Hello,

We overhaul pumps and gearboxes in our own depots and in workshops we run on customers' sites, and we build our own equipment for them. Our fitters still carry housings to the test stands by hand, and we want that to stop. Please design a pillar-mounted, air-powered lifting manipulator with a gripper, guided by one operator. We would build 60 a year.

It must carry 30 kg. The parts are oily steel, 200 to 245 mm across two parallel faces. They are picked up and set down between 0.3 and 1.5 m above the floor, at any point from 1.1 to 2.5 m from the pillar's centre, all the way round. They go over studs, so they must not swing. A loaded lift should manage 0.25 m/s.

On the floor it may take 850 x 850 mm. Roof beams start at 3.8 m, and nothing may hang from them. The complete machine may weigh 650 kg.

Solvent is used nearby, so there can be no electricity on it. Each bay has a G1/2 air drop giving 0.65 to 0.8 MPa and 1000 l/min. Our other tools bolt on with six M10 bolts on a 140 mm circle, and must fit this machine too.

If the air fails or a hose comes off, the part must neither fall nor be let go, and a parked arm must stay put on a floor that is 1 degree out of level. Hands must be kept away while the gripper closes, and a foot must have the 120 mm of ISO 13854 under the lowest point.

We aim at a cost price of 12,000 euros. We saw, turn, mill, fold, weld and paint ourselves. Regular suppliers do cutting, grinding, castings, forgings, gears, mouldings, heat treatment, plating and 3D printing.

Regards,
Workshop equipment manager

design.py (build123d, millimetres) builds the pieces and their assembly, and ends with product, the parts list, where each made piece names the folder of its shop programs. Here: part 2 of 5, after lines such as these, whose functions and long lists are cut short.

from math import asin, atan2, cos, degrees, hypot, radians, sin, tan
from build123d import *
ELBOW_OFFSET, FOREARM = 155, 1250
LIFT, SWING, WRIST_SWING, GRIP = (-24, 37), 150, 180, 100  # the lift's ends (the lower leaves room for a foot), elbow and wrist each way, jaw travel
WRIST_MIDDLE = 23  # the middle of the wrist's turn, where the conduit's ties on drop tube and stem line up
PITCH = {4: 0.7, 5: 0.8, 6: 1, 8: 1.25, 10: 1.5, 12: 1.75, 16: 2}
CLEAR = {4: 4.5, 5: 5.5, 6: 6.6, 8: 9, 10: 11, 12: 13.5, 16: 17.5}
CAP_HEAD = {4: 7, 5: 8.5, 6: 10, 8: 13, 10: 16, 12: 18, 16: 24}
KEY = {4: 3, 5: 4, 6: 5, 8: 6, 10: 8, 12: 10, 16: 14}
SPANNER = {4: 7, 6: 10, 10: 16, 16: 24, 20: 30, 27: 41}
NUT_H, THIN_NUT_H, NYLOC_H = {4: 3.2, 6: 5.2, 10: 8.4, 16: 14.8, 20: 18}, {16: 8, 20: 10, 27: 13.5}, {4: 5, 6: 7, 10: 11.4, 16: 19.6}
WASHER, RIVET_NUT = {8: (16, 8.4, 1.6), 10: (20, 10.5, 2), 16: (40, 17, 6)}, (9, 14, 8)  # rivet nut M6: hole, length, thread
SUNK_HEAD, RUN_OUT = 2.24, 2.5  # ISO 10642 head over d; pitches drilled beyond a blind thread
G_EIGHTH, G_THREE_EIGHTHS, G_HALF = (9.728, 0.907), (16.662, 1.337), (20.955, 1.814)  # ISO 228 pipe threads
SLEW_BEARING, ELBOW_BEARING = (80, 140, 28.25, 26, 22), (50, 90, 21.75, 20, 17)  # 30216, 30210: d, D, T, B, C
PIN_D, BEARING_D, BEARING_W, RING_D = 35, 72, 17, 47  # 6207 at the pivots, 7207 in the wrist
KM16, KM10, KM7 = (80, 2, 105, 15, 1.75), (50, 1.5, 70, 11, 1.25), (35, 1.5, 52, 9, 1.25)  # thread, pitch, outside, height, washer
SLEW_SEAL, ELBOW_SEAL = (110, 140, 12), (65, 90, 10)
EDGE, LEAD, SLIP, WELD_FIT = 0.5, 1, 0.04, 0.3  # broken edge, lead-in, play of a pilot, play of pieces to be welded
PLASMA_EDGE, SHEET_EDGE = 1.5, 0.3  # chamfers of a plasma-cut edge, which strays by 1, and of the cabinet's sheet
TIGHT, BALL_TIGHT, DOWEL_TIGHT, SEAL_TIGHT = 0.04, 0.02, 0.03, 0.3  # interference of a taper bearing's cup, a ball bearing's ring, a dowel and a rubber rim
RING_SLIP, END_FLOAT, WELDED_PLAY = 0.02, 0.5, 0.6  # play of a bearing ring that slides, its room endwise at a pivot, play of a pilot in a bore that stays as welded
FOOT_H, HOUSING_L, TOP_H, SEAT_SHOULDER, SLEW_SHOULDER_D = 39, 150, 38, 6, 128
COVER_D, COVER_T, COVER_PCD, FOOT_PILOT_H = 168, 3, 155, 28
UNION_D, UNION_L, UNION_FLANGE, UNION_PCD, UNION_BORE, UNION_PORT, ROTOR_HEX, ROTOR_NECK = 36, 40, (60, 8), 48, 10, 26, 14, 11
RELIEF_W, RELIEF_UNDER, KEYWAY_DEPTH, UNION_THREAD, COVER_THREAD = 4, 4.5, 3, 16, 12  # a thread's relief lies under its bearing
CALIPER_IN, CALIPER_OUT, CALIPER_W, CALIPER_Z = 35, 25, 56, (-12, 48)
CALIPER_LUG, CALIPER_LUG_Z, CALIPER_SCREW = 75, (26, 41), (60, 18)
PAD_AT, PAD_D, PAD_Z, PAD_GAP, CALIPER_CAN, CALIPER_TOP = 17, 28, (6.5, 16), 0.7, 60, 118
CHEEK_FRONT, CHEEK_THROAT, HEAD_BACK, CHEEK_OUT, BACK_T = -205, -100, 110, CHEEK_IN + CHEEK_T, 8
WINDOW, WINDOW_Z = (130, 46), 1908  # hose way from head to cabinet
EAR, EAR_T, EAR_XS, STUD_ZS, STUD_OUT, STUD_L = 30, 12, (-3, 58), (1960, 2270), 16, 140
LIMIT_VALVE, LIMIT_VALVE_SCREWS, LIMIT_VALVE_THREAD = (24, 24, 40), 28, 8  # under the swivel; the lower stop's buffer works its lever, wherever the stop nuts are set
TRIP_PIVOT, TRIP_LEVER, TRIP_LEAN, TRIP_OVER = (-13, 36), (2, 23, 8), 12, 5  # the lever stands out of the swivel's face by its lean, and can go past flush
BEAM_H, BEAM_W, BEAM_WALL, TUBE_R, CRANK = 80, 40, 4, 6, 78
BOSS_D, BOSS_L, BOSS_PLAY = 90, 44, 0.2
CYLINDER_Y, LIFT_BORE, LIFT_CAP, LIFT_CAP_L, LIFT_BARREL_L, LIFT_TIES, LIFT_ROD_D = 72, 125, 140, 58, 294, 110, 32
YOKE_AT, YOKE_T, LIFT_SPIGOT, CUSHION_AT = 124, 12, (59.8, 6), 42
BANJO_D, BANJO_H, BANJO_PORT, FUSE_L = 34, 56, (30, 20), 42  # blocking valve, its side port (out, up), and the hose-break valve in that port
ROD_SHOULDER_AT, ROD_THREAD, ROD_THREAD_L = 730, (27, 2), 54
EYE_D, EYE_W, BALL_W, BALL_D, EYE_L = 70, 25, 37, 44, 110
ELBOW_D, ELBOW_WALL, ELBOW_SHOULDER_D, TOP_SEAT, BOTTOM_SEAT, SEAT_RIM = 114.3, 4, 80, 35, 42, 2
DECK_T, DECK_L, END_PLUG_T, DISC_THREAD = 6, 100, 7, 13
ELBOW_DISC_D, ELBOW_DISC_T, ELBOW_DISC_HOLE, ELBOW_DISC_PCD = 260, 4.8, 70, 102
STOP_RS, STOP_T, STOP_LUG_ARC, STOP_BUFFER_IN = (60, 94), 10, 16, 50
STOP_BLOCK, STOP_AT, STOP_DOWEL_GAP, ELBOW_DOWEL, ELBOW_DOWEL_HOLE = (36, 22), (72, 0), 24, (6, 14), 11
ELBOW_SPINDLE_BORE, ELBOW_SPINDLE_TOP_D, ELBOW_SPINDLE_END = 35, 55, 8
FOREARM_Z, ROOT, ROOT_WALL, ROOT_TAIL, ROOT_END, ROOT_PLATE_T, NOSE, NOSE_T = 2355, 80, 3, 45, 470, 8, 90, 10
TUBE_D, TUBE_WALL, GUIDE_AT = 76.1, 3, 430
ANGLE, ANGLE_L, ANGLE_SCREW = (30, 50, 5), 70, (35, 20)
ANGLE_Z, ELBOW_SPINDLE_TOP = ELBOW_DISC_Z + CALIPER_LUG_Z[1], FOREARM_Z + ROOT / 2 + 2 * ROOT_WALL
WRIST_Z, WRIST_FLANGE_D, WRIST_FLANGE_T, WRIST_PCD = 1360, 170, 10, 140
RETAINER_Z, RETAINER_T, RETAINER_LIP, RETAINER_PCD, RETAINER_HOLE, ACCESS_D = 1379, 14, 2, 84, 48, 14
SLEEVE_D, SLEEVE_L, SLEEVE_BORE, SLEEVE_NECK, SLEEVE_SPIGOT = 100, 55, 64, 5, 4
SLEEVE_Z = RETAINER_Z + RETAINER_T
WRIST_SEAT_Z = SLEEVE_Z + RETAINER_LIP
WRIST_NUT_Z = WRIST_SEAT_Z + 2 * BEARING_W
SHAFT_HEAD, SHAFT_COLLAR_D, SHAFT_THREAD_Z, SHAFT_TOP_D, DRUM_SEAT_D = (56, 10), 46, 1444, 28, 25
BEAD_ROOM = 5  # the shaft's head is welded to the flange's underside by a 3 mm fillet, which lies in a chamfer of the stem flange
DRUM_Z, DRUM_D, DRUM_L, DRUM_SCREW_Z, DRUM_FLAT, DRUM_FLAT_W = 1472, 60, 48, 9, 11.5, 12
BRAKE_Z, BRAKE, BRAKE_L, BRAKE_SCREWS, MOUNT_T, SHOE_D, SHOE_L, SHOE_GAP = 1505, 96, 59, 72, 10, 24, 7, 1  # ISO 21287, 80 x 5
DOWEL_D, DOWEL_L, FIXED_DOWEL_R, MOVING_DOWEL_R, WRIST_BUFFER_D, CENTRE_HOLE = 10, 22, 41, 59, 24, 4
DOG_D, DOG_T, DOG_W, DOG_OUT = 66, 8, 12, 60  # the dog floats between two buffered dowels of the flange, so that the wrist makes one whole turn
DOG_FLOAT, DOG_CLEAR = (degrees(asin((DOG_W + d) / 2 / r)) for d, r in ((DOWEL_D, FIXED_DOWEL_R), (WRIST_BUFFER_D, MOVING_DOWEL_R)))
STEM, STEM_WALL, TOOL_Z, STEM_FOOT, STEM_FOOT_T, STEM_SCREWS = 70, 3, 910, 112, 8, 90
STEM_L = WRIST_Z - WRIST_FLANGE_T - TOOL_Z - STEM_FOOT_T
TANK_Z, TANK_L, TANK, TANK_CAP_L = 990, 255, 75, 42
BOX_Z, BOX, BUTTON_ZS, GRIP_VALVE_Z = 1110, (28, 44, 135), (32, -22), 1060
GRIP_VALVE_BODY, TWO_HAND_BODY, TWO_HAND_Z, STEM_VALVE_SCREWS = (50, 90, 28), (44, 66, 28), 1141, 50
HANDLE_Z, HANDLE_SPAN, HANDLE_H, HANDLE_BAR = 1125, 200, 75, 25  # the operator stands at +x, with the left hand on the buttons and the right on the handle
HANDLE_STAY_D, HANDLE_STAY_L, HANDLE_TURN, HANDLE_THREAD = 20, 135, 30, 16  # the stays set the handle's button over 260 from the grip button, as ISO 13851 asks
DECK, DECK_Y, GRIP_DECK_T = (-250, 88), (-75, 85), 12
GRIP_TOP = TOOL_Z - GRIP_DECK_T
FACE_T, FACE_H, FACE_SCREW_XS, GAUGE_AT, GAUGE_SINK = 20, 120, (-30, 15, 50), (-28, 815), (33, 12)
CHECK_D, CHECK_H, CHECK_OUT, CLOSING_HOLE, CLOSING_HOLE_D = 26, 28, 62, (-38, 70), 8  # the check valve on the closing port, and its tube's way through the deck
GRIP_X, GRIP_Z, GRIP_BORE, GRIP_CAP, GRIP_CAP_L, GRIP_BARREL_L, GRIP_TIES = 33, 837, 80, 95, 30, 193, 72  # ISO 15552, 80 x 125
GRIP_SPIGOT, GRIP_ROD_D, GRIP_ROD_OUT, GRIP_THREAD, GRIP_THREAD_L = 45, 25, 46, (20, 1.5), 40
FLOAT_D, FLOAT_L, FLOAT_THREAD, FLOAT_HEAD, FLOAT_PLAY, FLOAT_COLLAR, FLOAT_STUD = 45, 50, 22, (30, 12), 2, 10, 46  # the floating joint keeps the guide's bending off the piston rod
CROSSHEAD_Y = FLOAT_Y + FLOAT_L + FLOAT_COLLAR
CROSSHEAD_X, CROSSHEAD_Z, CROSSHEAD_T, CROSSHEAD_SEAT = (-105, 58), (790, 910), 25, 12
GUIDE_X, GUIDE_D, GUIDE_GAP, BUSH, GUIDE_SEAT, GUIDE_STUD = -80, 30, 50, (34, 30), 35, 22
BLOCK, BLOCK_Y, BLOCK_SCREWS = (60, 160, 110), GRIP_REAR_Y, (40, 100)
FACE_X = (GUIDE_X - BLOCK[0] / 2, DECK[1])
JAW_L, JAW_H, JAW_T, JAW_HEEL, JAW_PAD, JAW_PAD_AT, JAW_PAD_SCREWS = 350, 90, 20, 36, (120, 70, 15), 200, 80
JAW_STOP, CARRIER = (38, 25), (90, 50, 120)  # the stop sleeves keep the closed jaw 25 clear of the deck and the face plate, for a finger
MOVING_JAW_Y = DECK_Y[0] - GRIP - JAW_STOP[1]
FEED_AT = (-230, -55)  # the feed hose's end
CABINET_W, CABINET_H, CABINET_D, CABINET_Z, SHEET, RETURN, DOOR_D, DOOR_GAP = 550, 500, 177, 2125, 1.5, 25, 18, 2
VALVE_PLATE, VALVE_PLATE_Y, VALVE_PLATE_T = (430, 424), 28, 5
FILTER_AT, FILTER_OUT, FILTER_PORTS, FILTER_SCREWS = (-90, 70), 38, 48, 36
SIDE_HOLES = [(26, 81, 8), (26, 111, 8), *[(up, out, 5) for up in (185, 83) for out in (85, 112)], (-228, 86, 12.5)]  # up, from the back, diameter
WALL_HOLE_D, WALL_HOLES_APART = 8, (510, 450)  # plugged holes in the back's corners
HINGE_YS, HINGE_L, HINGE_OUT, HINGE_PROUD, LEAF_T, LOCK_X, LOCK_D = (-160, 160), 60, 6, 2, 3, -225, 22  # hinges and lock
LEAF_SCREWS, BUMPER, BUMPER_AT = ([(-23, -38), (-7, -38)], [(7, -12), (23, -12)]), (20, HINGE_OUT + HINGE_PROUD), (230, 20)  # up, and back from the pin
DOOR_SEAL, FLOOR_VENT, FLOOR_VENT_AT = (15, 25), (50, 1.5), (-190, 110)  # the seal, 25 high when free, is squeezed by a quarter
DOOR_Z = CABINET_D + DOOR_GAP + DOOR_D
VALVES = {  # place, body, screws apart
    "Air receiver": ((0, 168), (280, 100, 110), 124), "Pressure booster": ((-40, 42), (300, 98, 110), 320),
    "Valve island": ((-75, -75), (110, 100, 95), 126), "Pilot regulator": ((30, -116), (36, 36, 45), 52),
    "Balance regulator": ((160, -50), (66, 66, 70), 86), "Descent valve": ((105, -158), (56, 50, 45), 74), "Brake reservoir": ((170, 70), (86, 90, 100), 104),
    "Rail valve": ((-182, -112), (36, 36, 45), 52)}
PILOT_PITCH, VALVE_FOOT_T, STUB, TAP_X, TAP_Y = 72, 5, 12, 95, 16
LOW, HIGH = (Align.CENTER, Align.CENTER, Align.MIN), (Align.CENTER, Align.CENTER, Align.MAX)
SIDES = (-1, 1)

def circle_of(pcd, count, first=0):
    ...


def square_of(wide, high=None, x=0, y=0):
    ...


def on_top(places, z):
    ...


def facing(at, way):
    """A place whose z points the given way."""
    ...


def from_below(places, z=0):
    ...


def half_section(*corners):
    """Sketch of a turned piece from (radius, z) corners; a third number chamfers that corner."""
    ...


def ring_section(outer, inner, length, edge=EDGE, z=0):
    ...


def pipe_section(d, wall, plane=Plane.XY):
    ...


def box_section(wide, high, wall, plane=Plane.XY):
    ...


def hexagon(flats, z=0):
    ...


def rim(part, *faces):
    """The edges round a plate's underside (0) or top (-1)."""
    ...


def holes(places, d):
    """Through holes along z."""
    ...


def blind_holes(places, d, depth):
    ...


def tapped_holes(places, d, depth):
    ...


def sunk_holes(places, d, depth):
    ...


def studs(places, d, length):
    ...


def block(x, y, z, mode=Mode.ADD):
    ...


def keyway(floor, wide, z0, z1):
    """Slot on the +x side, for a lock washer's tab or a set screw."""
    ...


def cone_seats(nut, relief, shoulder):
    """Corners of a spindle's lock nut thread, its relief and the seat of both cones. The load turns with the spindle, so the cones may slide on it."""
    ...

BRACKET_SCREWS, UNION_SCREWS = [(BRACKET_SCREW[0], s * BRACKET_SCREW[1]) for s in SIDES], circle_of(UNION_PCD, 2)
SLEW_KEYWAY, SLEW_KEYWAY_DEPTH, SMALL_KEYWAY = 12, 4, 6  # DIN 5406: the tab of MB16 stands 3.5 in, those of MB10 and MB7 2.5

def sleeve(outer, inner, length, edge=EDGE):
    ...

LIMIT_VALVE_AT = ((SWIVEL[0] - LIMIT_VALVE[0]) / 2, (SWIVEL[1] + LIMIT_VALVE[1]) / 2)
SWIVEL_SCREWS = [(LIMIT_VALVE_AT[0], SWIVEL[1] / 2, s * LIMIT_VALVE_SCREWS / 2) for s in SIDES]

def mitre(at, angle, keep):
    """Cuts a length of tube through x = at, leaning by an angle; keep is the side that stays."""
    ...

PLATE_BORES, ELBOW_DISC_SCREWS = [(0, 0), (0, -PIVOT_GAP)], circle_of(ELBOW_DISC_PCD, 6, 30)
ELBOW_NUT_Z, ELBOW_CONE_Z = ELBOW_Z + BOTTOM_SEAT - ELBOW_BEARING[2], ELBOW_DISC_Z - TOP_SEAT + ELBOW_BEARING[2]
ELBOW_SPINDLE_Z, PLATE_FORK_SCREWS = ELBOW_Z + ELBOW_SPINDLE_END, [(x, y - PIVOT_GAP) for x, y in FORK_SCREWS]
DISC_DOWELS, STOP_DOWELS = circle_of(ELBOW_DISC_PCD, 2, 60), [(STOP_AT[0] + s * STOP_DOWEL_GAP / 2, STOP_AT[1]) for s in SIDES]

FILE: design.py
def seat_section(depth):
    """A bearing seat of the elbow, with its mouth at z = 0."""
    spigot, seat = ELBOW_D / 2 - ELBOW_WALL - WELD_FIT / 2, (ELBOW_BEARING[1] - TIGHT) / 2
    return half_section((seat, 0, LEAD), (ELBOW_D / 2, 0, EDGE), (ELBOW_D / 2, -depth - SEAT_RIM), (spigot, -depth - SEAT_RIM), (spigot, -depth - SEAT_SHOULDER, LEAD),
                        (ELBOW_SHOULDER_D / 2, -depth - SEAT_SHOULDER), (ELBOW_SHOULDER_D / 2, -depth), (seat, -depth))


def make_elbow_top_seat():
    with BuildPart() as part:
        revolve(seat_section(TOP_SEAT), Axis.Z)
        tapped_holes(on_top(ELBOW_DISC_SCREWS, 0), 6, DISC_THREAD)
        blind_holes(on_top(DISC_DOWELS, 0), ELBOW_DOWEL[0] - DOWEL_TIGHT, ELBOW_DOWEL_HOLE)
    return part.part


def make_elbow_bottom_seat():
    with BuildPart() as part:
        revolve(seat_section(BOTTOM_SEAT), Axis.Z)
    return part.part


def make_elbow_disc():
    with BuildPart() as part:
        extrude(pipe_section(ELBOW_DISC_D, (ELBOW_DISC_D - ELBOW_DISC_HOLE) / 2), ELBOW_DISC_T)
        chamfer(rim(part, 0, -1), EDGE)
        holes(ELBOW_DISC_SCREWS, CLEAR[6])
        holes([STOP_AT], CLEAR[8])
        holes(DISC_DOWELS, ELBOW_DOWEL[0])
        holes(STOP_DOWELS, ELBOW_DOWEL[0] - DOWEL_TIGHT)
    return part.part


def stop_sector(inner, arc):
    """A sector round the elbow's axis; lug and buffer together fill the angle that the forearm can't reach."""
    with BuildPart() as part:
        with BuildSketch(Plane.XZ.rotated((0, 0, -arc / 2))):
            with Locations((inner, 0)):
                Rectangle(STOP_RS[1] - inner, STOP_T, align=Align.MIN)
        revolve(axis=Axis.Z, revolution_arc=arc)
    return part.part


def make_stop_lug():
    return stop_sector(STOP_RS[0], STOP_LUG_ARC)


def make_stop_buffer():
    """Polyurethane of 90 Shore A, all round the block; the loaded forearm at 0.5 m/s squeezes it 4 mm with 3.6 kN."""
    with BuildPart() as part:
        add(stop_sector(STOP_BUFFER_IN, 2 * (180 - SWING) - STOP_LUG_ARC))
        with Locations(STOP_AT):
            Box(*STOP_BLOCK, STOP_T, align=LOW, mode=Mode.SUBTRACT)
    return part.part


def make_stop_block():
    with BuildPart() as part:
        with Locations(STOP_AT):
            Box(*STOP_BLOCK, STOP_T, align=LOW)
        holes([STOP_AT], 8)
        holes(STOP_DOWELS, ELBOW_DOWEL[0] - DOWEL_TIGHT)
    return part.part


def make_elbow_spindle():
    """Its origin is the lower end."""
    nut, cone, root, top = (z - ELBOW_SPINDLE_Z for z in (ELBOW_NUT_Z, ELBOW_CONE_Z, FOREARM_Z - ROOT / 2, ELBOW_SPINDLE_TOP))
    upper = ELBOW_SPINDLE_TOP_D / 2 - WELD_FIT / 2
    with BuildPart() as part:
        revolve(half_section((ELBOW_SPINDLE_BORE / 2, 0), *cone_seats(KM10, nut + RELIEF_UNDER, cone), (ELBOW_SEAL[0] / 2, cone, LEAD), (ELBOW_SEAL[0] / 2, root),
                             (upper, root), (upper, top, LEAD), (ELBOW_SPINDLE_BORE / 2, top)), Axis.Z)
        keyway(KM10[0] / 2 - KEYWAY_DEPTH, SMALL_KEYWAY, -SMALL_KEYWAY, nut)
    return part.part


# ================================================================ forearm
TAIL_SCREWS = [(s * ANGLE_SCREW[1], ANGLE_Z + ANGLE_SCREW[0] - FOREARM_Z) for s in SIDES]
TAIL_X = -ROOT_TAIL - ROOT_PLATE_T
ANGLE_FOOT_SCREW = ELBOW_DISC_D / 2 - CALIPER_SCREW[0] + TAIL_X
FOREARM_TUBE_L, DROP_L = FOREARM - ROOT_END - NOSE_T, FOREARM_Z - SLEEVE_Z - SLEEVE_L - SLEEVE_NECK
DROP_BRAKE_AT = FOREARM_Z - BRAKE_Z


def make_forearm_root():
    with BuildPart() as part:
        extrude(box_section(ROOT, ROOT, ROOT_WALL, Plane.YZ.offset(-ROOT_TAIL)), ROOT_TAIL + ROOT_END)
        holes([(0, 0)], ELBOW_SPINDLE_TOP_D)
        blind_holes([(GUIDE_AT, 0, ROOT / 2)], RIVET_NUT[0], 2 * ROOT_WALL)
    return part.part


def make_tail_plate():
    with BuildPart() as part:
        with BuildSketch():
            RectangleRounded(ROOT, ROOT, TUBE_R)
        extrude(amount=ROOT_PLATE_T)
        holes(TAIL_SCREWS, 6)
    return part.part


def make_nose_plate():
    with BuildPart() as part:
        with BuildSketch():
            RectangleRounded(NOSE, NOSE, TUBE_R)
        extrude(amount=NOSE_T)
        holes([(0, 0)], NOSE_T)  # vent
    return part.part


def make_forearm_tube():
    with BuildPart() as part:
        extrude(pipe_section(TUBE_D, TUBE_WALL, Plane.YZ), FOREARM_TUBE_L + TUBE_D)
        mitre(FOREARM_TUBE_L, 45, -1)
    return part.part


def make_drop_tube():
    """x runs down from the mitre, and y points away from the elbow."""
    with BuildPart() as part:
        extrude(pipe_section(TUBE_D, TUBE_WALL, Plane.YZ.offset(-TUBE_D)), DROP_L + TUBE_D)
        mitre(0, -45, 1)
        blind_holes([facing((DROP_BRAKE_AT, -TUBE_D / 2, 0), (0, -1, 0))], SHOE_D + 1, TUBE_D / 4)
    return part.part


def make_elbow_bracket():
    """An angle along z, with its short leg along x."""
    with BuildPart() as part:
        block((0, ANGLE[0]), (0, ANGLE[2]), (-ANGLE_L / 2, ANGLE_L / 2))
        block((0, ANGLE[2]), (0, ANGLE[1]), (-ANGLE_L / 2, ANGLE_L / 2))
        blind_holes([facing((ANGLE_FOOT_SCREW, ANGLE[2], s * CALIPER_SCREW[1]), (0, 1, 0)) for s in SIDES], CLEAR[8], ANGLE[2])
        blind_holes([facing((ANGLE[2], ANGLE_SCREW[0], s * ANGLE_SCREW[1]), (1, 0, 0)) for s in SIDES], CLEAR[6], ANGLE[2])
    return part.part


# ================================================================ wrist
RETAINER_SCREWS, WRIST_BOLTS = circle_of(RETAINER_PCD, 4, 45), circle_of(WRIST_PCD, 6)
FIXED_DOWEL = circle_of(2 * FIXED_DOWEL_R, 1, WRIST_MIDDLE + WRIST_SWING)[0]
MOVING_DOWELS = [circle_of(2 * MOVING_DOWEL_R, 1, s * (DOG_FLOAT + DOG_CLEAR))[0] for s in SIDES]
BRAKE_ROD_D, BRAKE_SINK, SHOE_STUD, SHOE_RELIEF, RETAINER_THREAD = 20, 9, 18, 3, 13


def make_wrist_sleeve():
    """It is finished before it is welded; its neck keeps the seam away from the bearings' seat."""
    spigot, seat, bore, neck = TUBE_D / 2 - TUBE_WALL - WELD_FIT / 2, WRIST_NUT_Z - SLEEVE_Z, (BEARING_D + RING_SLIP) / 2, SLEEVE_L + SLEEVE_NECK
    with BuildPart() as part:
        revolve(half_section((bore, 0, LEAD), (SLEEVE_D / 2, 0, EDGE), (SLEEVE_D / 2, SLEEVE_L, 2 * LEAD), (TUBE_D / 2, SLEEVE_L), (TUBE_D / 2, neck), (spigot, neck),
                             (spigot, neck + SLEEVE_SPIGOT, EDGE), (SLEEVE_BORE / 2, neck + SLEEVE_SPIGOT), (SLEEVE_BORE / 2, seat), (bore, seat)), Axis.Z)
        tapped_holes(from_below(RETAINER_SCREWS), 6, RETAINER_THREAD)
    return part.part


def make_retainer():
    lip, top = (BEARING_D - BOSS_PLAY) / 2, RETAINER_T + RETAINER_LIP
    with BuildPart() as part:
        revolve(half_section((RETAINER_HOLE / 2, 0), (SLEEVE_D / 2, 0, EDGE), (SLEEVE_D / 2, RETAINER_T, EDGE), (lip, RETAINER_T), (lip, top, EDGE),
                             (SLEEVE_BORE / 2, top), (SLEEVE_BORE / 2, RETAINER_T), (RETAINER_HOLE / 2, RETAINER_T)), Axis.Z)
        sunk_holes(from_below(RETAINER_SCREWS), 6, top)
        holes([FIXED_DOWEL], DOWEL_D - DOWEL_TIGHT)
    return part.part


def make_wrist_shaft():
    """Its origin lies in the joint between the two flanges; the load hangs on its head."""
    seat, nut, thread, drum, top = (z - WRIST_Z for z in (WRIST_SEAT_Z, WRIST_NUT_Z, SHAFT_THREAD_Z, DRUM_Z, DRUM_Z + DRUM_L))
    head, collar, root, tip = (SHAFT_HEAD[0] - WELD_FIT) / 2, (SHAFT_COLLAR_D - SLIP) / 2, PIN_D / 2 - 0.75 * KM7[1], (DRUM_SEAT_D - SLIP) / 2
    relief, journal = nut - RELIEF_UNDER, (PIN_D + BALL_TIGHT) / 2
    with BuildPart() as part:
        revolve(half_section((0, -SHAFT_HEAD[1]), (head, -SHAFT_HEAD[1], LEAD), (head, 0), (collar, 0), (collar, seat, LEAD), (journal, seat),
                             (journal, relief - LEAD), (PIN_D / 2, relief), (root, relief), (root, relief + RELIEF_W), (PIN_D / 2, relief + RELIEF_W), (PIN_D / 2, thread, KM7[1]),
                             (SHAFT_TOP_D / 2, thread), (SHAFT_TOP_D / 2, drum), (tip, drum), (tip, top, LEAD),
                             (CENTRE_HOLE * tan(radians(30)), top), (0, top - CENTRE_HOLE)), Axis.Z)
        keyway(KM7[0] / 2 - KEYWAY_DEPTH, SMALL_KEYWAY, nut, thread + SMALL_KEYWAY)
        keyway(DRUM_FLAT, DRUM_FLAT_W, drum + DRUM_SCREW_Z - LEAD, drum + DRUM_SCREW_Z + LEAD)
    return part.part


def make_wrist_flange():
    with BuildPart() as part:
        Cylinder(WRIST_FLANGE_D / 2, WRIST_FLANGE_T, align=LOW)
        holes([(0, 0)], SHAFT_COLLAR_D)
        holes(WRIST_BOLTS, CLEAR[10])  # tool flange: six M10
        holes(RETAINER_SCREWS, ACCESS_D)
        holes(MOVING_DOWELS, DOWEL_D - DOWEL_TIGHT)
    return part.part


def make_stop_dog():
    with BuildPart() as part:
        with BuildSketch():
            Circle(DOG_D / 2)
            Rectangle(DOG_OUT, DOG_W, align=(Align.MIN, Align.CENTER))
        extrude(amount=DOG_T)
        holes([(0, 0)], SHAFT_COLLAR_D + EDGE)
    return part.part


def make_brake_drum():
    with BuildPart() as part:
        revolve(ring_section(DRUM_D, DRUM_SEAT_D, DRUM_L, LEAD), Axis.Z)
        blind_holes([facing((DRUM_D / 2, 0, DRUM_SCREW_Z), (1, 0, 0))], 8, DRUM_D / 2)
    return part.part


def make_brake_mount():
    with BuildPart() as part:
        with BuildSketch():
            RectangleRounded(BRAKE, BRAKE, TUBE_R)
        extrude(amount=MOUNT_T)
        holes([(0, 0)], SHOE_D + 2)
        holes(square_of(BRAKE_SCREWS), 8)
    return part.part


def make_brake_shoe():
    root = 12 / 2 - 0.75 * PITCH[12]
    with BuildPart() as part:
        revolve(half_section((0, 0), (SHOE_D / 2, 0, EDGE), (SHOE_D / 2, SHOE_L, EDGE), (root, SHOE_L), (root, SHOE_L + SHOE_RELIEF),
                             (12 / 2, SHOE_L + SHOE_RELIEF), (12 / 2, SHOE_L + SHOE_STUD, LEAD), (0, SHOE_L + SHOE_STUD)), Axis.Z)
    return part.part


# ================================================================ tool stem
TANK_SCREW_ZS = (TANK_Z + TANK_CAP_L / 2, TANK_Z + TANK_L - TANK_CAP_L / 2)
BOX_SCREW_ZS = tuple(BOX_Z + s * (BOX[2] / 2 - 8) for s in SIDES)
HANDLE_SCREW_ZS = tuple(HANDLE_Z + s * HANDLE_SPAN / 2 for s in SIDES)
VALVE_SCREW_ZS = tuple(z + s * STEM_VALVE_SCREWS / 2 for z in (GRIP_VALVE_Z, TWO_HAND_Z) for s in SIDES)
STEM_Z = TOOL_Z + STEM_FOOT_T
STEM_HOLES = [(way, z - STEM_Z) for way, zs in (((0, -1), TANK_SCREW_ZS), ((1, 0), BOX_SCREW_ZS), ((0, 1), BOX_SCREW_ZS), ((-1, 0), VALVE_SCREW_ZS)) for z in zs]


def make_stem_flange():
    with BuildPart() as part:
        Cylinder(WRIST_FLANGE_D / 2, WRIST_FLANGE_T, align=LOW)
        with Locations((0, 0, WRIST_FLANGE_T)):
            CounterSinkHole(SHAFT_HEAD[0] / 2, SHAFT_HEAD[0] / 2 + BEAD_ROOM, WRIST_FLANGE_T, 90)
        holes(WRIST_BOLTS, CLEAR[10])
    return part.part


def make_stem():
    with BuildPart() as part:
        extrude(box_section(STEM, STEM, STEM_WALL), STEM_L)
        blind_holes([facing((x * STEM / 2, y * STEM / 2, z), (x, y, 0)) for (x, y), z in STEM_HOLES], RIVET_NUT[0], 2 * STEM_WALL)
    return part.part


def make_handle_stay():
    """Along x, from its mitre on the stem to the handle."""
    with BuildPart() as part:
        with BuildSketch(Plane.YZ.offset(-HANDLE_STAY_D)):
            Circle(HANDLE_STAY_D / 2)
        extrude(amount=HANDLE_STAY_L + HANDLE_STAY_D)
        mitre(0, HANDLE_TURN, 1)
        tapped_holes([facing((HANDLE_STAY_L, 0, 0), (1, 0, 0))], 6, HANDLE_THREAD)
    return part.part


def make_stem_foot():
    with BuildPart() as part:
        with BuildSketch():
            RectangleRounded(STEM_FOOT, STEM_FOOT, 2 * TUBE_R)
        extrude(amount=STEM_FOOT_T)
        holes(square_of(STEM_SCREWS), CLEAR[8])
    return part.part


# ================================================================ gripper; upright plates are drawn with y up from the cylinder's axis
FACE_SCREWS = [(x, DECK_Y[0] + FACE_T / 2) for x in FACE_SCREW_XS]
BLOCK_TOP_SCREWS = square_of(*BLOCK_SCREWS, GUIDE_X, BLOCK_Y + BLOCK[1] / 2 - 10)
GUIDES, JAW_SCREWS = [(GUIDE_X, s * GUIDE_GAP / 2) for s in SIDES], [(GUIDE_X + s * BLOCK_SCREWS[0] / 2, 0) for s in SIDES]
PAD_X = GUIDE_X - JAW_PAD_AT
PAD_SCREWS = [(PAD_X + s * JAW_PAD_SCREWS / 2, 0) for s in SIDES]
GUIDE_L, BLOCK_TOP, GAUGE = CROSSHEAD_Y + CROSSHEAD_SEAT - MOVING_JAW_Y + GUIDE_SEAT, GRIP_TOP - GRIP_Z, (GAUGE_AT[0], GAUGE_AT[1] - GRIP_Z)
CARRIER_SEAT, CARRIER_THREAD, GUIDE_THREAD, TOMMY_D, TOMMY_AT = GUIDE_SEAT - JAW_T, 25, 18, 6, 40
DECK_THREAD, JAW_THREAD, PAD_THREAD = 15, 23, 12
CARRIER_SEATS, CARRIER_SCREWS = ([(x - GUIDE_X, y) for x, y in places] for places in (GUIDES, JAW_SCREWS))


def make_gripper_deck():
    with BuildPart() as part:
        block(DECK, DECK_Y, (0, GRIP_DECK_T))
        chamfer(rim(part, 0, -1), EDGE)
        holes(square_of(STEM_SCREWS), 8)
        sunk_holes(on_top(FACE_SCREWS + BLOCK_TOP_SCREWS, GRIP_DECK_T), 8, GRIP_DECK_T)
        holes([FEED_AT], G_EIGHTH[0])
        with Locations((*CLOSING_HOLE, GRIP_DECK_T)):
            CounterSinkHole(CLOSING_HOLE_D / 2, CLOSING_HOLE_D / 2 + LEAD, GRIP_DECK_T, 90)
    return part.part


def make_face_plate():
    """It ties the cylinder to the guide block, and closes the front flush with the deck's edge."""
    with BuildPart() as part:
        block(FACE_X, (BLOCK_TOP - FACE_H, BLOCK_TOP), (0, FACE_T))
        holes([(GRIP_X, 0)], GRIP_SPIGOT)
        holes(GUIDES, GUIDE_D + 1)
        sunk_holes(on_top(square_of(GRIP_TIES, x=GRIP_X), FACE_T), 10, FACE_T)  # ISO 15552: M10 on 72
        sunk_holes(on_top(JAW_SCREWS, FACE_T), 10, FACE_T)
        holes([GAUGE], CLEAR[10])
        blind_holes([(*GAUGE, FACE_T)], *GAUGE_SINK)
        tapped_holes([facing((x, BLOCK_TOP, FACE_T / 2), (0, 1, 0)) for x in FACE_SCREW_XS], 8, DECK_THREAD)
    return part.part


def make_guide_block():
    """z runs from its far face toward the moving jaw."""
    with BuildPart() as part:
        block((GUIDE_X - BLOCK[0] / 2, GUIDE_X + BLOCK[0] / 2), (BLOCK_TOP - BLOCK[2], BLOCK_TOP), (0, BLOCK[1]))
        with Locations(*on_top(GUIDES, BLOCK[1]), *from_below(GUIDES)):
            CounterSinkHole(BUSH[0] / 2, BUSH[0] / 2 + EDGE, BLOCK[1] / 2, 90)
        tapped_holes([*from_below(JAW_SCREWS), *on_top(JAW_SCREWS, BLOCK[1])], 10, JAW_THREAD)
        tapped_holes([facing((x, BLOCK_TOP, BLOCK_Y + BLOCK[1] - y), (0, 1, 0)) for x, y in BLOCK_TOP_SCREWS], 8, DECK_THREAD)
    return part.part


def jaw_blank():
    block((GUIDE_X + JAW_HEEL - JAW_L, GUIDE_X + JAW_HEEL), (-JAW_H / 2, JAW_H / 2), (0, JAW_T))
    sunk_holes(on_top(PAD_SCREWS, JAW_T), 6, JAW_T)


def make_fixed_jaw():
    with BuildPart() as part:
        jaw_blank()
        holes(GUIDES, GUIDE_D + 1)
        holes(JAW_SCREWS, CLEAR[10])
    return part.part


def make_moving_jaw():
    with BuildPart() as part:
        jaw_blank()
        holes(GUIDES, GUIDE_D)
        sunk_holes(from_below(JAW_SCREWS), 10, JAW_T)
    return part.part


def make_jaw_carrier():
    with BuildPart() as part:
        Box(CARRIER[0], CARRIER[2], CARRIER[1], align=LOW)
        blind_holes(from_below(CARRIER_SEATS), GUIDE_D, CARRIER_SEAT)
        tapped_holes(from_below(CARRIER_SEATS, CARRIER_SEAT), 12, CARRIER_THREAD)
        tapped_holes(from_below(CARRIER_SCREWS), 10, JAW_THREAD)
    return part.part


def make_guide_rod():
    """It sits in the moving jaw and its carrier, and its stud draws it home; the other end sits in the crosshead."""
    root, seat, end = 12 / 2 - 0.75 * PITCH[12], (GUIDE_D - SLIP) / 2, GUIDE_L - CROSSHEAD_SEAT
    with BuildPart() as part:
        revolve(half_section((0, -GUIDE_STUD), (12 / 2, -GUIDE_STUD, LEAD), (12 / 2, -RELIEF_W), (root, -RELIEF_W), (root, 0), (seat, 0, EDGE),
                             (seat, GUIDE_SEAT), (GUIDE_D / 2, GUIDE_SEAT + LEAD), (GUIDE_D / 2, end - LEAD), (seat, end), (seat, GUIDE_L, LEAD), (0, GUIDE_L)), Axis.Z)
        tapped_holes([(0, 0, GUIDE_L)], 10, GUIDE_THREAD)
        with Locations((0, 0, GUIDE_L - TOMMY_AT)):
            Cylinder(TOMMY_D / 2, 2 * GUIDE_D, rotation=(0, 90, 0), mode=Mode.SUBTRACT)
    return part.part


def make_jaw_stop():
    """It bears on the moving jaw, and retaining compound keeps it there."""
    return sleeve(JAW_STOP[0], GUIDE_D + SLIP, JAW_STOP[1])


def make_crosshead():
    with BuildPart() as part:
        block(CROSSHEAD_X, [z - GRIP_Z for z in CROSSHEAD_Z], (0, CROSSHEAD_T))
        holes(GUIDES, CLEAR[10])
        blind_holes(on_top(GUIDES, CROSSHEAD_T), GUIDE_D, CROSSHEAD_SEAT)
        holes([(GRIP_X, 0)], GRIP_THREAD[0] + 1)
    return part.part


# ================================================================ cabinet
STUDS = [(s * (CHEEK_OUT + STUD_OUT), z - CABINET_Z) for s in SIDES for z in STUD_ZS]
BODY_H, HINGE_Z, HOSE_HOLE, WALL_HOLES = CABINET_H - 2 * SHEET, DOOR_Z + HINGE_PROUD, 16, square_of(*WALL_HOLES_APART)
NEAR_HOLES = [*SIDE_HOLES, *[(FILTER_AT[0], FILTER_AT[1] + s * FILTER_PORTS, HOSE_HOLE) for s in SIDES], *[(FILTER_AT[0], FILTER_AT[1] + s * FILTER_SCREWS / 2, CLEAR[5]) for s in SIDES]]
BODY_SCREWS, DOOR_SCREWS = ([(y + up, HINGE_Z + z) for y in HINGE_YS for up, z in leaf] for leaf in LEAF_SCREWS)
BLEED_AT, BLEED_D, LIP_W, LIP_RELIEF = (95, 30), 10, CABINET_W - 2 * (RETURN + WELD_FIT), (2, 5)
VALVE_PLACES = [(name, (x, y + k * PILOT_PITCH)) for name, ((x, y), _, _) in VALVES.items() for k in range(2 if name == "Pilot regulator" else 1)]


def valve_screws(name):
    apart = VALVES[name][2] / 2
    return [(0, s * apart) if name in ("Air receiver", "Pilot regulator", "Balance regulator", "Brake reservoir", "Rail valve") else (s * apart, 0) for s in SIDES]


VALVE_SCREWS = [(x + a, y + b) for name, (x, y) in VALVE_PLACES for a, b in valve_screws(name)]


def make_cabinet_body():
    with BuildPart() as part:
        with BuildSketch(Plane.XZ):
            with Locations((0, CABINET_D / 2)):
                RectangleRounded(CABINET_W, CABINET_D, 2 * SHEET)
                RectangleRounded(CABINET_W - 2 * SHEET, CABINET_D - 2 * SHEET, SHEET, mode=Mode.SUBTRACT)
            with Locations((0, CABINET_D)):
                Rectangle(CABINET_W - 2 * RETURN, RETURN, mode=Mode.SUBTRACT)
        extrude(amount=BODY_H / 2, both=True)
        blind_holes(on_top(STUDS, SHEET), CLEAR[10], SHEET)
        blind_holes(on_top(WALL_HOLES, SHEET), WALL_HOLE_D, SHEET)
        with BuildSketch():
            with Locations((0, WINDOW_Z - CABINET_Z)):
                SlotOverall(*WINDOW)
        extrude(amount=SHEET, mode=Mode.SUBTRACT)
        for y, z, d in NEAR_HOLES:
            blind_holes([facing((-CABINET_W / 2, y, z), (-1, 0, 0))], d, SHEET)
        blind_holes([facing((CABINET_W / 2, y, z), (1, 0, 0)) for y, z in BODY_SCREWS], CLEAR[4], SHEET)
    return part.part


def roof_outline():
    """The roof's flat, up to the bend of its lip."""
    with BuildSketch() as sketch:
        RectangleRounded(CABINET_W, CABINET_D, 2 * SHEET, align=(Align.CENTER, Align.MIN))
        with Locations((0, CABINET_D)):
            Rectangle(LIP_W, 4 * SHEET, mode=Mode.SUBTRACT)
            with GridLocations(LIP_W + LIP_RELIEF[0], 0, 2, 1):
                Rectangle(LIP_RELIEF[0], 2 * LIP_RELIEF[1], mode=Mode.SUBTRACT)
    return sketch.sketch


def make_cabinet_roof():
    """Its lip and the body's returns make the face for the door's seal; the seam closes the reliefs."""
    with BuildPart() as part:
        extrude(roof_outline(), SHEET)
        chamfer([e for e in rim(part, 0) if e.center().Y < SHEET or abs(e.center().X) > LIP_W / 2 + 2 * LIP_RELIEF[0]], SHEET_EDGE)
        with BuildSketch(Plane.YZ):
            with Locations((CABINET_D - RETURN, RETURN)):
                RectangleRounded(2 * RETURN, 2 * RETURN, 2 * SHEET)
                RectangleRounded(2 * (RETURN - SHEET), 2 * (RETURN - SHEET), SHEET, mode=Mode.SUBTRACT)
            with Locations((CABINET_D - 2 * SHEET, 0)):
                Rectangle(RETURN, RETURN, align=Align.MIN, mode=Mode.INTERSECT)
        extrude(amount=LIP_W / 2, both=True)
    return part.part


def make_cabinet_floor():
    with BuildPart() as part:
        add(make_cabinet_roof())
        holes([BLEED_AT], BLEED_D)
        holes([FLOOR_VENT_AT], FLOOR_VENT[0] + EDGE)
    return part.part


DOOR_CORNER = 4

def make_door():
    """A shallow pan, with z toward the cabinet."""
    with BuildPart() as part:
        for across, along, plane in ((CABINET_W, CABINET_H, Plane.XZ), (CABINET_H, CABINET_W, Plane.YZ)):
            with BuildSketch(plane):
                with Locations((0, DOOR_D)):
                    RectangleRounded(across, 2 * DOOR_D, 2 * SHEET)
                    RectangleRounded(across - 2 * SHEET, 2 * (DOOR_D - SHEET), SHEET, mode=Mode.SUBTRACT)
                    Rectangle(2 * across, 2 * DOOR_D, align=(Align.CENTER, Align.MIN), mode=Mode.SUBTRACT)
            extrude(amount=along / 2 - DOOR_CORNER, both=True)
        chamfer([e for e in part.edges().group_by(Axis.Z)[-1] if e.length > DOOR_D], SHEET_EDGE)
        holes([(LOCK_X, 0)], LOCK_D + WELD_FIT)
        blind_holes([facing((CABINET_W / 2, -y, DOOR_Z - z), (1, 0, 0)) for y, z in DOOR_SCREWS], CLEAR[4], SHEET)
    return part.part


def make_valve_plate():
    with BuildPart() as part:
        with BuildSketch():
            with Locations((0, VALVE_PLATE_Y)):
                RectangleRounded(*VALVE_PLATE, TUBE_R)
        extrude(amount=VALVE_PLATE_T)
        holes(STUDS, CLEAR[10])
        holes(VALVE_SCREWS, 5)
    return part.part


# ================================================================ bought: fasteners
def cap_screw(d, length):
    with BuildPart() as part:
        revolve(half_section((0, -length), (d / 2, -length, 0.6), (d / 2, 0), (CAP_HEAD[d] / 2, 0), (CAP_HEAD[d] / 2, d, d / 10), (0, d)), Axis.Z)
        extrude(hexagon(KEY[d], 0.45 * d), d, mode=Mode.SUBTRACT)
    return part.part


def sunk_screw(d, length):
    with BuildPart() as part:
        revolve(half_section((0, -length), (d / 2, -length, d / 10), (d / 2, (1 - SUNK_HEAD) * d / 2), (SUNK_HEAD * d / 2, 0), (0, 0)), Axis.Z)
        extrude(hexagon(KEY[d] - 1 - (d > 8), -0.44 * d), d, mode=Mode.SUBTRACT)
    return part.part


def button_screw(d, length, head, high):
    with BuildPart() as part:
        revolve(half_section((0, -length), (d / 2, -length, 0.6), (d / 2, 0), (head / 2, 0), (head / 2, 0.2 * high), (0.42 * head, 0.6 * high), (0.25 * head, high), (0, high)), Axis.Z)
        extrude(hexagon(0.62 * d, 0.3 * high), high, mode=Mode.SUBTRACT)
    return part.part


def set_screw(d, length):
    with BuildPart() as part:
        revolve(half_section((0, -length), (d / 2, -length, 0.6), (d / 2, 0), (0, 0)), Axis.Z)
        extrude(hexagon(d / 2, -d / 2), d, mode=Mode.SUBTRACT)
    return part.part


def threaded_rod(d, length):
    with BuildPart() as part:
        revolve(ring_section(d, 0, length, 0.6, -length), Axis.Z)
    return part.part


def hex_bolt(d, length):
    with BuildPart() as part:
        extrude(hexagon(SPANNER[d]), 0.625 * d)
        revolve(half_section((0, -length), (d / 2, -length, 0.6), (d / 2, 0), (0, 0)), Axis.Z)
    return part.part


def nut(d, heights=NUT_H):
    with BuildPart() as part:
        extrude(hexagon(SPANNER[d]), heights[d])
        holes([(0, 0)], d)
    return part.part


def nyloc(d):
    with BuildPart() as part:
        extrude(hexagon(SPANNER[d]), NUT_H[d])
        Cylinder(0.45 * SPANNER[d], NYLOC_H[d], align=LOW)
        holes([(0, 0)], d)
    return part.part


def make_rivet_nut():
    """Flush with the wall; the bulge that sets it behind the wall is left off"""
    hole, length, thread = RIVET_NUT
    with BuildPart() as part:
        Cylinder(hole / 2, length, align=HIGH)
        blind_holes([(0, 0)], CLEAR[6], length - thread)
        holes([(0, 0)], 6)
    return part.part


def ring(outer, inner, length, z=0):
    with BuildPart() as part:
        revolve(ring_section(outer, inner, length, min(0.3, length / 4), z), Axis.Z)
    return part.part


def lock_nut(size):
    d, _, outer, high, _ = size
    with BuildPart() as part:
        revolve(half_section((d / 2, 0), (outer / 2 - high / 3, 0), (outer / 2, high / 3), (outer / 2, high), (d / 2, high)), Axis.Z)
        with PolarLocations(outer / 2, 4):
            Box(high / 2, 0.55 * high, 3 * high, mode=Mode.SUBTRACT)
    return part.part


def lock_washer(size, slot, depth=KEYWAY_DEPTH):
    d, _, outer, high, thick = size
    with BuildPart() as part:
        with BuildSketch():
            Circle(outer / 2 - high / 3)
            with PolarLocations(outer / 2 - high / 4, 13):
                Rectangle(high * 0.8, high / 2)
            Circle(d / 2 + 0.1, mode=Mode.SUBTRACT)
            with Locations((d / 2, 0)):
                Rectangle(2 * depth - 1, slot - 0.5)
        extrude(amount=thick)
        block((outer / 2 - high / 4 + 0.1, outer / 2 - high / 4 + thick), (-high / 4, high / 4), (0, 0.8 * high))  # a tab is bent into a slot of the nut
    return part.part


# ================================================================ bought: bearings and seals
def raceway(size, z):
    return size[1] / 2 - 0.15 * (size[1] - size[0]) + z * tan(radians(15))


def taper_cup(size):
    _, outer, _, _, wide = size
    with BuildPart() as part:
        revolve(half_section((raceway(size, 0), 0), (outer / 2, 0, LEAD), (outer / 2, wide), (raceway(size, wide), wide)), Axis.Z)
    return part.part


def taper_cone(size):
    """Inner ring with its rollers."""
    d, outer, high, wide, cup = size
    rib, low = d / 2 + 0.24 * (outer - d), high - wide
    with BuildPart() as part:
        revolve(half_section((d / 2, low), (raceway(size, low) - 0.03, low), (raceway(size, cup) - 0.03, cup), (rib, cup), (rib, high), (d / 2, high, LEAD)), Axis.Z)
    return part.part


RACEWAY = (1.5, 7)  # depth and width


def make_inner_ring():
    r, edge = RING_D / 2, (BEARING_W - RACEWAY[1]) / 2
    with BuildPart() as part:
        revolve(half_section((PIN_D / 2, 0, 0.3), (r, 0, 0.3), (r, edge), (r - RACEWAY[0], edge), (r - RACEWAY[0], BEARING_W - edge), (r, BEARING_W - edge),
                             (r, BEARING_W, 0.3), (PIN_D / 2, BEARING_W, 0.3)), Axis.Z)
    return part.part


def make_outer_ring():
    """Outer ring with its seals and balls; the balls, which run in the inner ring's raceway, are drawn as one band"""
    inner, land, edge = RING_D / 2 + 0.05, BEARING_D / 2 - 5.5, (BEARING_W - RACEWAY[1]) / 2 + 0.03
    with BuildPart() as part:
        revolve(half_section((inner, 0.3), (land, 0.3), (land, 0), (BEARING_D / 2, 0, EDGE), (BEARING_D / 2, BEARING_W, EDGE), (land, BEARING_W), (land, BEARING_W - 0.3), (inner, BEARING_W - 0.3),
                             (inner, BEARING_W - edge), (inner - RACEWAY[0], BEARING_W - edge), (inner - RACEWAY[0], edge), (inner, edge)), Axis.Z)
    return part.part


def end_cover(bore, wall=1.4):
    """A rubber-coated sheet cup that shuts a bore."""
    r = (bore + SEAL_TIGHT) / 2
    with BuildPart() as part:
        revolve(half_section((0, 0), (r, 0, EDGE), (r, END_PLUG_T, EDGE), (r - wall, END_PLUG_T), (r - wall, wall), (0, wall)), Axis.Z)
    return part.part


def lip_seal(size):
    d, outer, high = size
    with BuildPart() as part:
        revolve(half_section((outer / 2 - 2, 0), ((outer + SEAL_TIGHT) / 2, 0), ((outer + SEAL_TIGHT) / 2, high), (d / 2 + 2, high), (d / 2, 0.35 * high), (d / 2, 0.25 * high),
                             (d / 2 + 3, 0.25 * high), (d / 2 + 4, high - 2), (outer / 2 - 2, high - 2)), Axis.Z)
    return part.part


def make_rod_eye():
    """Housing of a rod end, with its shank toward -z and its ball about y."""
    with BuildPart() as part:
        Cylinder(EYE_D / 2, EYE_W, rotation=(90, 0, 0))
        revolve(half_section((0, -EYE_L), (20, -EYE_L), (20, -52), (EYE_W / 2, -30), (0, -30)), Axis.Z)
        extrude(hexagon(SPANNER[27], -EYE_L), 18)
        Cylinder(BALL_D / 2 + 0.03, 2 * EYE_W, rotation=(90, 0, 0), mode=Mode.SUBTRACT)
        blind_holes([facing((0, 0, -EYE_L), (0, 0, -1))], ROD_THREAD[0], 51)
    return part.part


# ================================================================ bought: air cylinders, along z
def cylinder_cap(wide, length, ties, tie_d, rod=0, boss=(0, 0), port=None):
    """An end cap from z = 0 to length; a front cap has a rod, a boss and tie rod nuts, a rear cap tapped holes."""
    with BuildPart() as part:
        with BuildSketch():
            RectangleRounded(wide, wide, wide / 10)
        extrude(amount=length)
        if rod:
            studs([(0, 0, length)], *boss)
            for x, y in square_of(ties):
                extrude(Pos(x, y) * hexagon(1.5 * tie_d, length), tie_d)
            holes([(0, 0)], rod + 0.06)
        else:
            if boss[1]:
                studs([(0, 0, -boss[1])], *boss)
            blind_holes(from_below(square_of(ties)), tie_d, 20)
        blind_holes([facing((port[0] * wide / 2, port[1] * wide / 2, length / 2), (*port[:2], 0))], port[2][0], 14)
    return part.part


def lift_cap(rod, boss):
    """With the screw of its end cushion beside the port."""
    screw = facing((CUSHION_AT, LIFT_CAP / 2, LIFT_CAP_L / 2), (0, 1, 0))
    with BuildPart() as part:
        add(cylinder_cap(LIFT_CAP, LIFT_CAP_L, LIFT_TIES, 12, rod, boss, (0, 1, G_HALF)))
        blind_holes([screw], 14, 4)
        studs([screw * Pos(0, 0, -4)], 10, 3.5)
        with Locations(screw):
            Box(10, 1.5, 4, mode=Mode.SUBTRACT)
    return part.part


def make_lift_barrel():
    with BuildPart() as part:
        extrude(pipe_section(LIFT_BORE + 8, 4), LIFT_BARREL_L)
        studs(square_of(LIFT_TIES), 12, LIFT_BARREL_L)
        with PolarLocations(LIFT_BORE / 2 + 8, 4, 45):
            Box(12, 3, LIFT_BARREL_L, align=LOW)
    return part.part


def profile_barrel(bore, wide, length):
    """An extruded barrel with sensor grooves."""
    with BuildPart() as part:
        with BuildSketch():
            RectangleRounded(wide, wide, wide / 8)
            with Locations(*square_of(wide, wide / 2.2), *square_of(wide / 2.2, wide)):
                Rectangle(wide / 11, wide / 11, mode=Mode.SUBTRACT)
            Circle(bore / 2, mode=Mode.SUBTRACT)
        extrude(amount=length)
    return part.part


def piston_rod(bore, d, length, thread, thread_l):
    """The shoulder behind its thread lies at z = 0."""
    with BuildPart() as part:
        revolve(half_section((0, -length - 30), (bore / 2 - 0.05, -length - 30), (bore / 2 - 0.05, -length), (d / 2, -length), (d / 2, 0),
                             (thread / 2, 0), (thread / 2, thread_l, LEAD), (0, thread_l)), Axis.Z)
    return part.part


ELBOW_FITTING = (22, 26)  # height of its tube above the port, length of its side arm


def elbow_fitting(thread, tube):
    """A push-in elbow, whose tube leaves along +x."""
    with BuildPart() as part:
        studs([(0, 0, -9)], thread[0], 9)
        extrude(hexagon(thread[0] + 3), 8)
        studs([(0, 0, 8)], tube + 8, ELBOW_FITTING[0] - 4 + tube / 2)
        studs([facing((0, 0, ELBOW_FITTING[0]), (1, 0, 0))], tube + 6, ELBOW_FITTING[1])
    return part.part


def make_blocking_valve():
    """A banjo on the cylinder's port, which a spring shuts unless its pilot, on top, is fed. The line joins at +x; the test port at -x opens to the cylinder."""
    out, up = BANJO_PORT
    with BuildPart() as part:
        studs([(0, 0, -9)], G_HALF[0], 9)
        Cylinder(BANJO_D / 2, 2 * up, align=LOW)
        extrude(hexagon(27, 2 * up), 8)
        studs([(0, 0, 0)], 10, BANJO_H)
        studs([facing((0, 0, up), (1, 0, 0))], 28, out)
        studs([facing((0, 0, up), (-1, 0, 0))], 10, out)
        blind_holes([facing((out, 0, up), (1, 0, 0))], G_HALF[0], 10)
    return part.part


def make_hose_break_valve():
    with BuildPart() as part:
        studs([(0, 0, -9)], G_HALF[0], 9)
        extrude(hexagon(24), 10)
        studs([(0, 0, 0)], 22, FUSE_L - 10)
        studs([(0, 0, 0)], 16, FUSE_L)
    return part.part


def make_grip_check_valve():
    """A banjo on the closing port, which lets air out only while its pilot is fed. Inlet, pilot and the gauge's tap lie at the end of its arm, at +x."""
    with BuildPart() as part:
        studs([(0, 0, -9)], G_THREE_EIGHTHS[0], 9)
        Cylinder(CHECK_D / 2, CHECK_H, align=LOW)
        extrude(hexagon(22, CHECK_H), 5)
        studs([facing((0, 0, CHECK_UP), (1, 0, 0))], CHECK_D - 2, CHECK_OUT)
    return part.part


CHECK_UP, SENSOR_H, SWITCH = CHECK_H / 2 + 1, 44, (16, 20, 40)
TRIP_PIN, TRIP_OUT = 3, LIMIT_VALVE_AT[0] - LIMIT_VALVE[0] / 2 - TRIP_PIVOT[0]


def make_limit_valve():
    """About the swivel's middle. Its stem, behind the lever, is drawn pushed home"""
    (x, y), wide, stem = TRIP_PIVOT, TRIP_LEVER[2], 12
    with BuildPart() as part:
        with Locations(LIMIT_VALVE_AT):
            Box(*LIMIT_VALVE)
        fillet(part.edges().filter_by(Axis.Y), 3)
        for s in SIDES:
            block((x - TRIP_OUT, x + TRIP_OUT), (y - TRIP_OUT, y + TRIP_OUT), sorted((s * (wide / 2 + SLIP), s * wide)))
        studs([(x, y, -wide)], TRIP_PIN, 2 * wide)
        studs([facing((x + TRIP_OUT, y - stem, 0), (-1, 0, 0))], 2 * TRIP_PIN, TRIP_OUT - (stem + TRIP_PIN) * tan(radians(TRIP_OVER)))
        blind_holes([facing((a, b + LIMIT_VALVE[1], c), (0, 1, 0)) for a, b, c in SWIVEL_SCREWS], CLEAR[4], LIMIT_VALVE[1])
    return part.part


def make_limit_lever():
    """About its pin, at rest, where its heel lies on the valve."""
    with BuildPart() as part:
        with BuildSketch():
            Circle(TRIP_OUT - EDGE)
            Rectangle(*TRIP_LEVER[:2], rotation=-TRIP_LEAN, align=Align.MAX)
            with Locations((0, TRIP_PIN / 2)):
                Rectangle(TRIP_OUT, 2 * TRIP_PIN, align=Align.MIN)
            Circle(TRIP_PIN / 2 + SLIP, mode=Mode.SUBTRACT)
        extrude(amount=TRIP_LEVER[2] / 2, both=True)
    return part.part


def make_clamp_sensor():
    """An elbow with a valve on top, which signals once the air that leaves the cylinder has lost its pressure."""
    with BuildPart() as part:
        add(elbow_fitting(G_THREE_EIGHTHS, 6))
        studs([(0, 0, ELBOW_FITTING[0] + 6)], 20, SENSOR_H - ELBOW_FITTING[0] - 6)
    return part.part


def make_grip_switch():
    with BuildPart() as part:
        Box(*SWITCH, align=(Align.MAX, Align.CENTER, Align.CENTER))
    return part.part


FLOAT_HEAD_Z = FLOAT_L - 1.5 * FLOAT_HEAD[1]


def make_float_body():
    """Its crowned thrust seats, which let the stud tilt 4 degrees, are drawn flat"""
    with BuildPart() as part:
        revolve(ring_section(FLOAT_D, 0, FLOAT_L, 2 * LEAD), Axis.Z)
        blind_holes(from_below([(0, 0)]), GRIP_THREAD[0], FLOAT_THREAD)
        blind_holes([(0, 0, FLOAT_L)], GRIP_THREAD[0] + 2 * FLOAT_PLAY, FLOAT_L - FLOAT_HEAD_Z)
        blind_holes([(0, 0, FLOAT_HEAD_Z + FLOAT_HEAD[1] + SLIP)], FLOAT_HEAD[0] + 2 * FLOAT_PLAY, FLOAT_HEAD[1] + 2 * SLIP)
        for s in SIDES:
            block(sorted((s * SPANNER[27] / 2, s * FLOAT_D)), (-FLOAT_D, FLOAT_D), (0, FLOAT_THREAD), Mode.SUBTRACT)
    return part.part


def make_float_stud():
    with BuildPart() as part:
        studs([(0, 0, FLOAT_HEAD_Z)], *FLOAT_HEAD)
        studs([(0, 0, FLOAT_HEAD_Z)], GRIP_THREAD[0], FLOAT_L - FLOAT_HEAD_Z + FLOAT_COLLAR + FLOAT_STUD)
        extrude(hexagon(SPANNER[20], FLOAT_L + 1), FLOAT_COLLAR - 1)
    return part.part


def make_silencer():
    with BuildPart() as part:
        studs([(0, 0, -9)], G_HALF[0], 9)
        extrude(hexagon(24), 6)
        with Locations((0, 0, 6)):
            Cone(11, 8, 16, align=LOW)
    return part.part


def make_caliper():
    """Its body floats 1.5 each way on its lug, and so finds the disc; body and lug are drawn as one"""
    with BuildPart() as part:
        block((-CALIPER_IN, CALIPER_OUT), (-CALIPER_W / 2, CALIPER_W / 2), CALIPER_Z)
        fillet(part.edges().filter_by(Axis.Z).group_by(Axis.X)[-1], 12)
        block((-CALIPER_LUG, -CALIPER_IN), (-CALIPER_W / 2, CALIPER_W / 2), CALIPER_LUG_Z)
        studs([(-PAD_AT, 0, CALIPER_Z[1])], CALIPER_CAN, CALIPER_TOP - CALIPER_Z[1])
        studs([(-PAD_AT, 0, CALIPER_TOP - 8)], CALIPER_CAN + 12, 8)
        studs([facing((0, 0, CALIPER_TOP - 25), (1, 0, 0))], 11, CALIPER_OUT)
        studs([facing((CALIPER_OUT, s * 12, 30), (1, 0, 0)) for s in SIDES], 13, 5)
        block((-CALIPER_LUG, 3), (-CALIPER_W, CALIPER_W), (-PAD_GAP, PAD_Z[1]), Mode.SUBTRACT)
        blind_holes([(-PAD_AT, 0, CALIPER_CAN + 2)], PAD_D / 2 + 0.06, CALIPER_CAN - 10)
        holes([(-CALIPER_SCREW[0], s * CALIPER_SCREW[1]) for s in SIDES], 8)
    return part.part


def make_caliper_pad():
    with BuildPart() as part:
        studs([(-PAD_AT, 0, PAD_Z[0])], PAD_D, PAD_Z[1] - PAD_Z[0])
        studs([(-PAD_AT, 0, PAD_Z[1])], PAD_D / 2, CALIPER_CAN - PAD_Z[1])
    return part.part


def make_brake_cylinder():
    with BuildPart() as part:
        with BuildSketch():
            RectangleRounded(BRAKE, BRAKE, TUBE_R)
        extrude(amount=BRAKE_L)
        with Locations(*on_top(square_of(BRAKE_SCREWS), BRAKE_L)):
            CounterBoreHole(CLEAR[8] / 2, 7, BRAKE_SINK, BRAKE_L)
        blind_holes([(0, 0, BRAKE_L)], 10, 2)
        blind_holes(from_below([(0, 0)]), BRAKE_ROD_D + 0.06, BRAKE_L - 12)
        blind_holes([facing((-BRAKE / 2, 0, BRAKE_L / 2), (-1, 0, 0))], G_EIGHTH[0], 10)
    return part.part


BRAKE_ROD_OUT = TUBE_D / 2 + MOUNT_T - DRUM_D / 2 - SHOE_GAP - SHOE_L


def make_brake_rod():
    with BuildPart() as part:
        studs([(0, 0, -BRAKE_ROD_OUT)], BRAKE_ROD_D, BRAKE_ROD_OUT + BRAKE_L - 12)
        blind_holes([facing((0, 0, -BRAKE_ROD_OUT), (0, 0, -1))], 12, 20)
    return part.part


EXHAUST_VALVE = (44, 40, 52)


def make_exhaust_valve():
    with BuildPart() as part:
        Box(*EXHAUST_VALVE, align=LOW)
        fillet(part.edges().filter_by(Axis.Z), 6)
        studs([(0, 0, -8)], G_EIGHTH[0], 8)
    return part.part


# ================================================================ bought: air preparation, valves and fittings
def make_dump_valve():
    with BuildPart() as part:
        studs([(0, 0, -12)], G_HALF[0], 12)
        studs([(0, 0, -34)], 18, 22)
        extrude(hexagon(27), 10)
        block((-20, 20), (-22, 22), (10, 55))
        studs([facing((0, 22, 32), (0, 1, 0))], 34, 24)
        studs([(0, 0, 55)], 22, 25)
    return part.part


def make_union_rotor():
    with BuildPart() as part:
        studs([(0, 0, -STUB)], G_THREE_EIGHTHS[0], STUB)
        extrude(hexagon(22), ROTOR_HEX)
        studs([(0, 0, 0)], 18, ROTOR_HEX + ROTOR_NECK + UNION_PORT)
        holes([(0, 0)], UNION_BORE)
    return part.part


def make_union_body():
    """With a push-in fitting in its side port, at -y."""
    side = facing((0, 0, UNION_FLANGE[1] + UNION_PORT), (0, -1, 0))
    with BuildPart() as part:
        studs([(0, 0, 0)], *UNION_FLANGE)
        studs([(0, 0, UNION_FLANGE[1])], UNION_D, UNION_L)
        studs([side], 20, UNION_D)
        blind_holes(from_below([(0, 0)]), 18.06, UNION_PORT + SLIP)
        blind_holes(from_below([(0, 0)]), UNION_BORE, UNION_FLANGE[1] + UNION_PORT + UNION_BORE / 2 + 1)
        blind_holes([side * Pos(0, 0, UNION_D)], UNION_BORE - 0.5, UNION_D)
        holes(UNION_SCREWS, 6)
    return part.part


def make_pipe_fitting():
    with BuildPart() as part:
        studs([(0, 0, -STUB - COVER_T)], G_THREE_EIGHTHS[0], STUB + COVER_T)
        extrude(hexagon(24), 8)
        studs([(0, 0, 0)], 21, 2 * STUB)
        holes([(0, 0)], UNION_BORE)
    return part.part


def make_filter_regulator():
    """x runs along its ports, y is up, and z points away from the cabinet."""
    with BuildPart() as part:
        block((-27, 27), (-25, 30), (0, FILTER_OUT + 27))
        up, down = (facing((0, s * 25, FILTER_OUT), (0, s, 0)) for s in (1, -1))
        studs([up], 44, 28)
        studs([up], 32, 62)
        studs([down], 48, 68)
        studs([down], 14, 88)
        studs([(0, 8, FILTER_OUT + 27)], 42, 14)
        studs([facing((-FILTER_PORTS - 24, 0, FILTER_OUT), (1, 0, 0))], 20, 2 * FILTER_PORTS + 34)
        studs([(s * FILTER_PORTS, 0, STUB) for s in SIDES], 19, FILTER_OUT - STUB)
        blind_holes([facing((s * FILTER_SCREWS / 2, 0, 0), (0, 0, -1)) for s in SIDES], 5, 12)
    return part.part


def valve_foot(name):
    screws = valve_screws(name)
    Box(abs(2 * screws[0][0]) + 16 if screws[0][0] else 30, abs(2 * screws[0][1]) + 16 if screws[0][1] else 30, VALVE_FOOT_T, align=LOW)
    holes(screws, CLEAR[5])


def make_air_receiver():
    length, d, high = VALVES["Air receiver"][1]
    with BuildPart() as part:
        with Locations((0, 0, high - d / 2)):
            Cylinder(d / 2, length, rotation=(0, 90, 0))
        fillet(part.edges().filter_by(GeomType.CIRCLE), d / 3)
        block((-15, 15), (-25, 25), (0, high - d + 10))
        studs([facing((s * length / 2, 0, high - d / 2), (s, 0, 0)) for s in SIDES], 20, STUB)
        studs([(s * TAP_X, 0, high - 2) for s in SIDES], 15, STUB + 2)
        valve_foot("Air receiver")
    return part.part
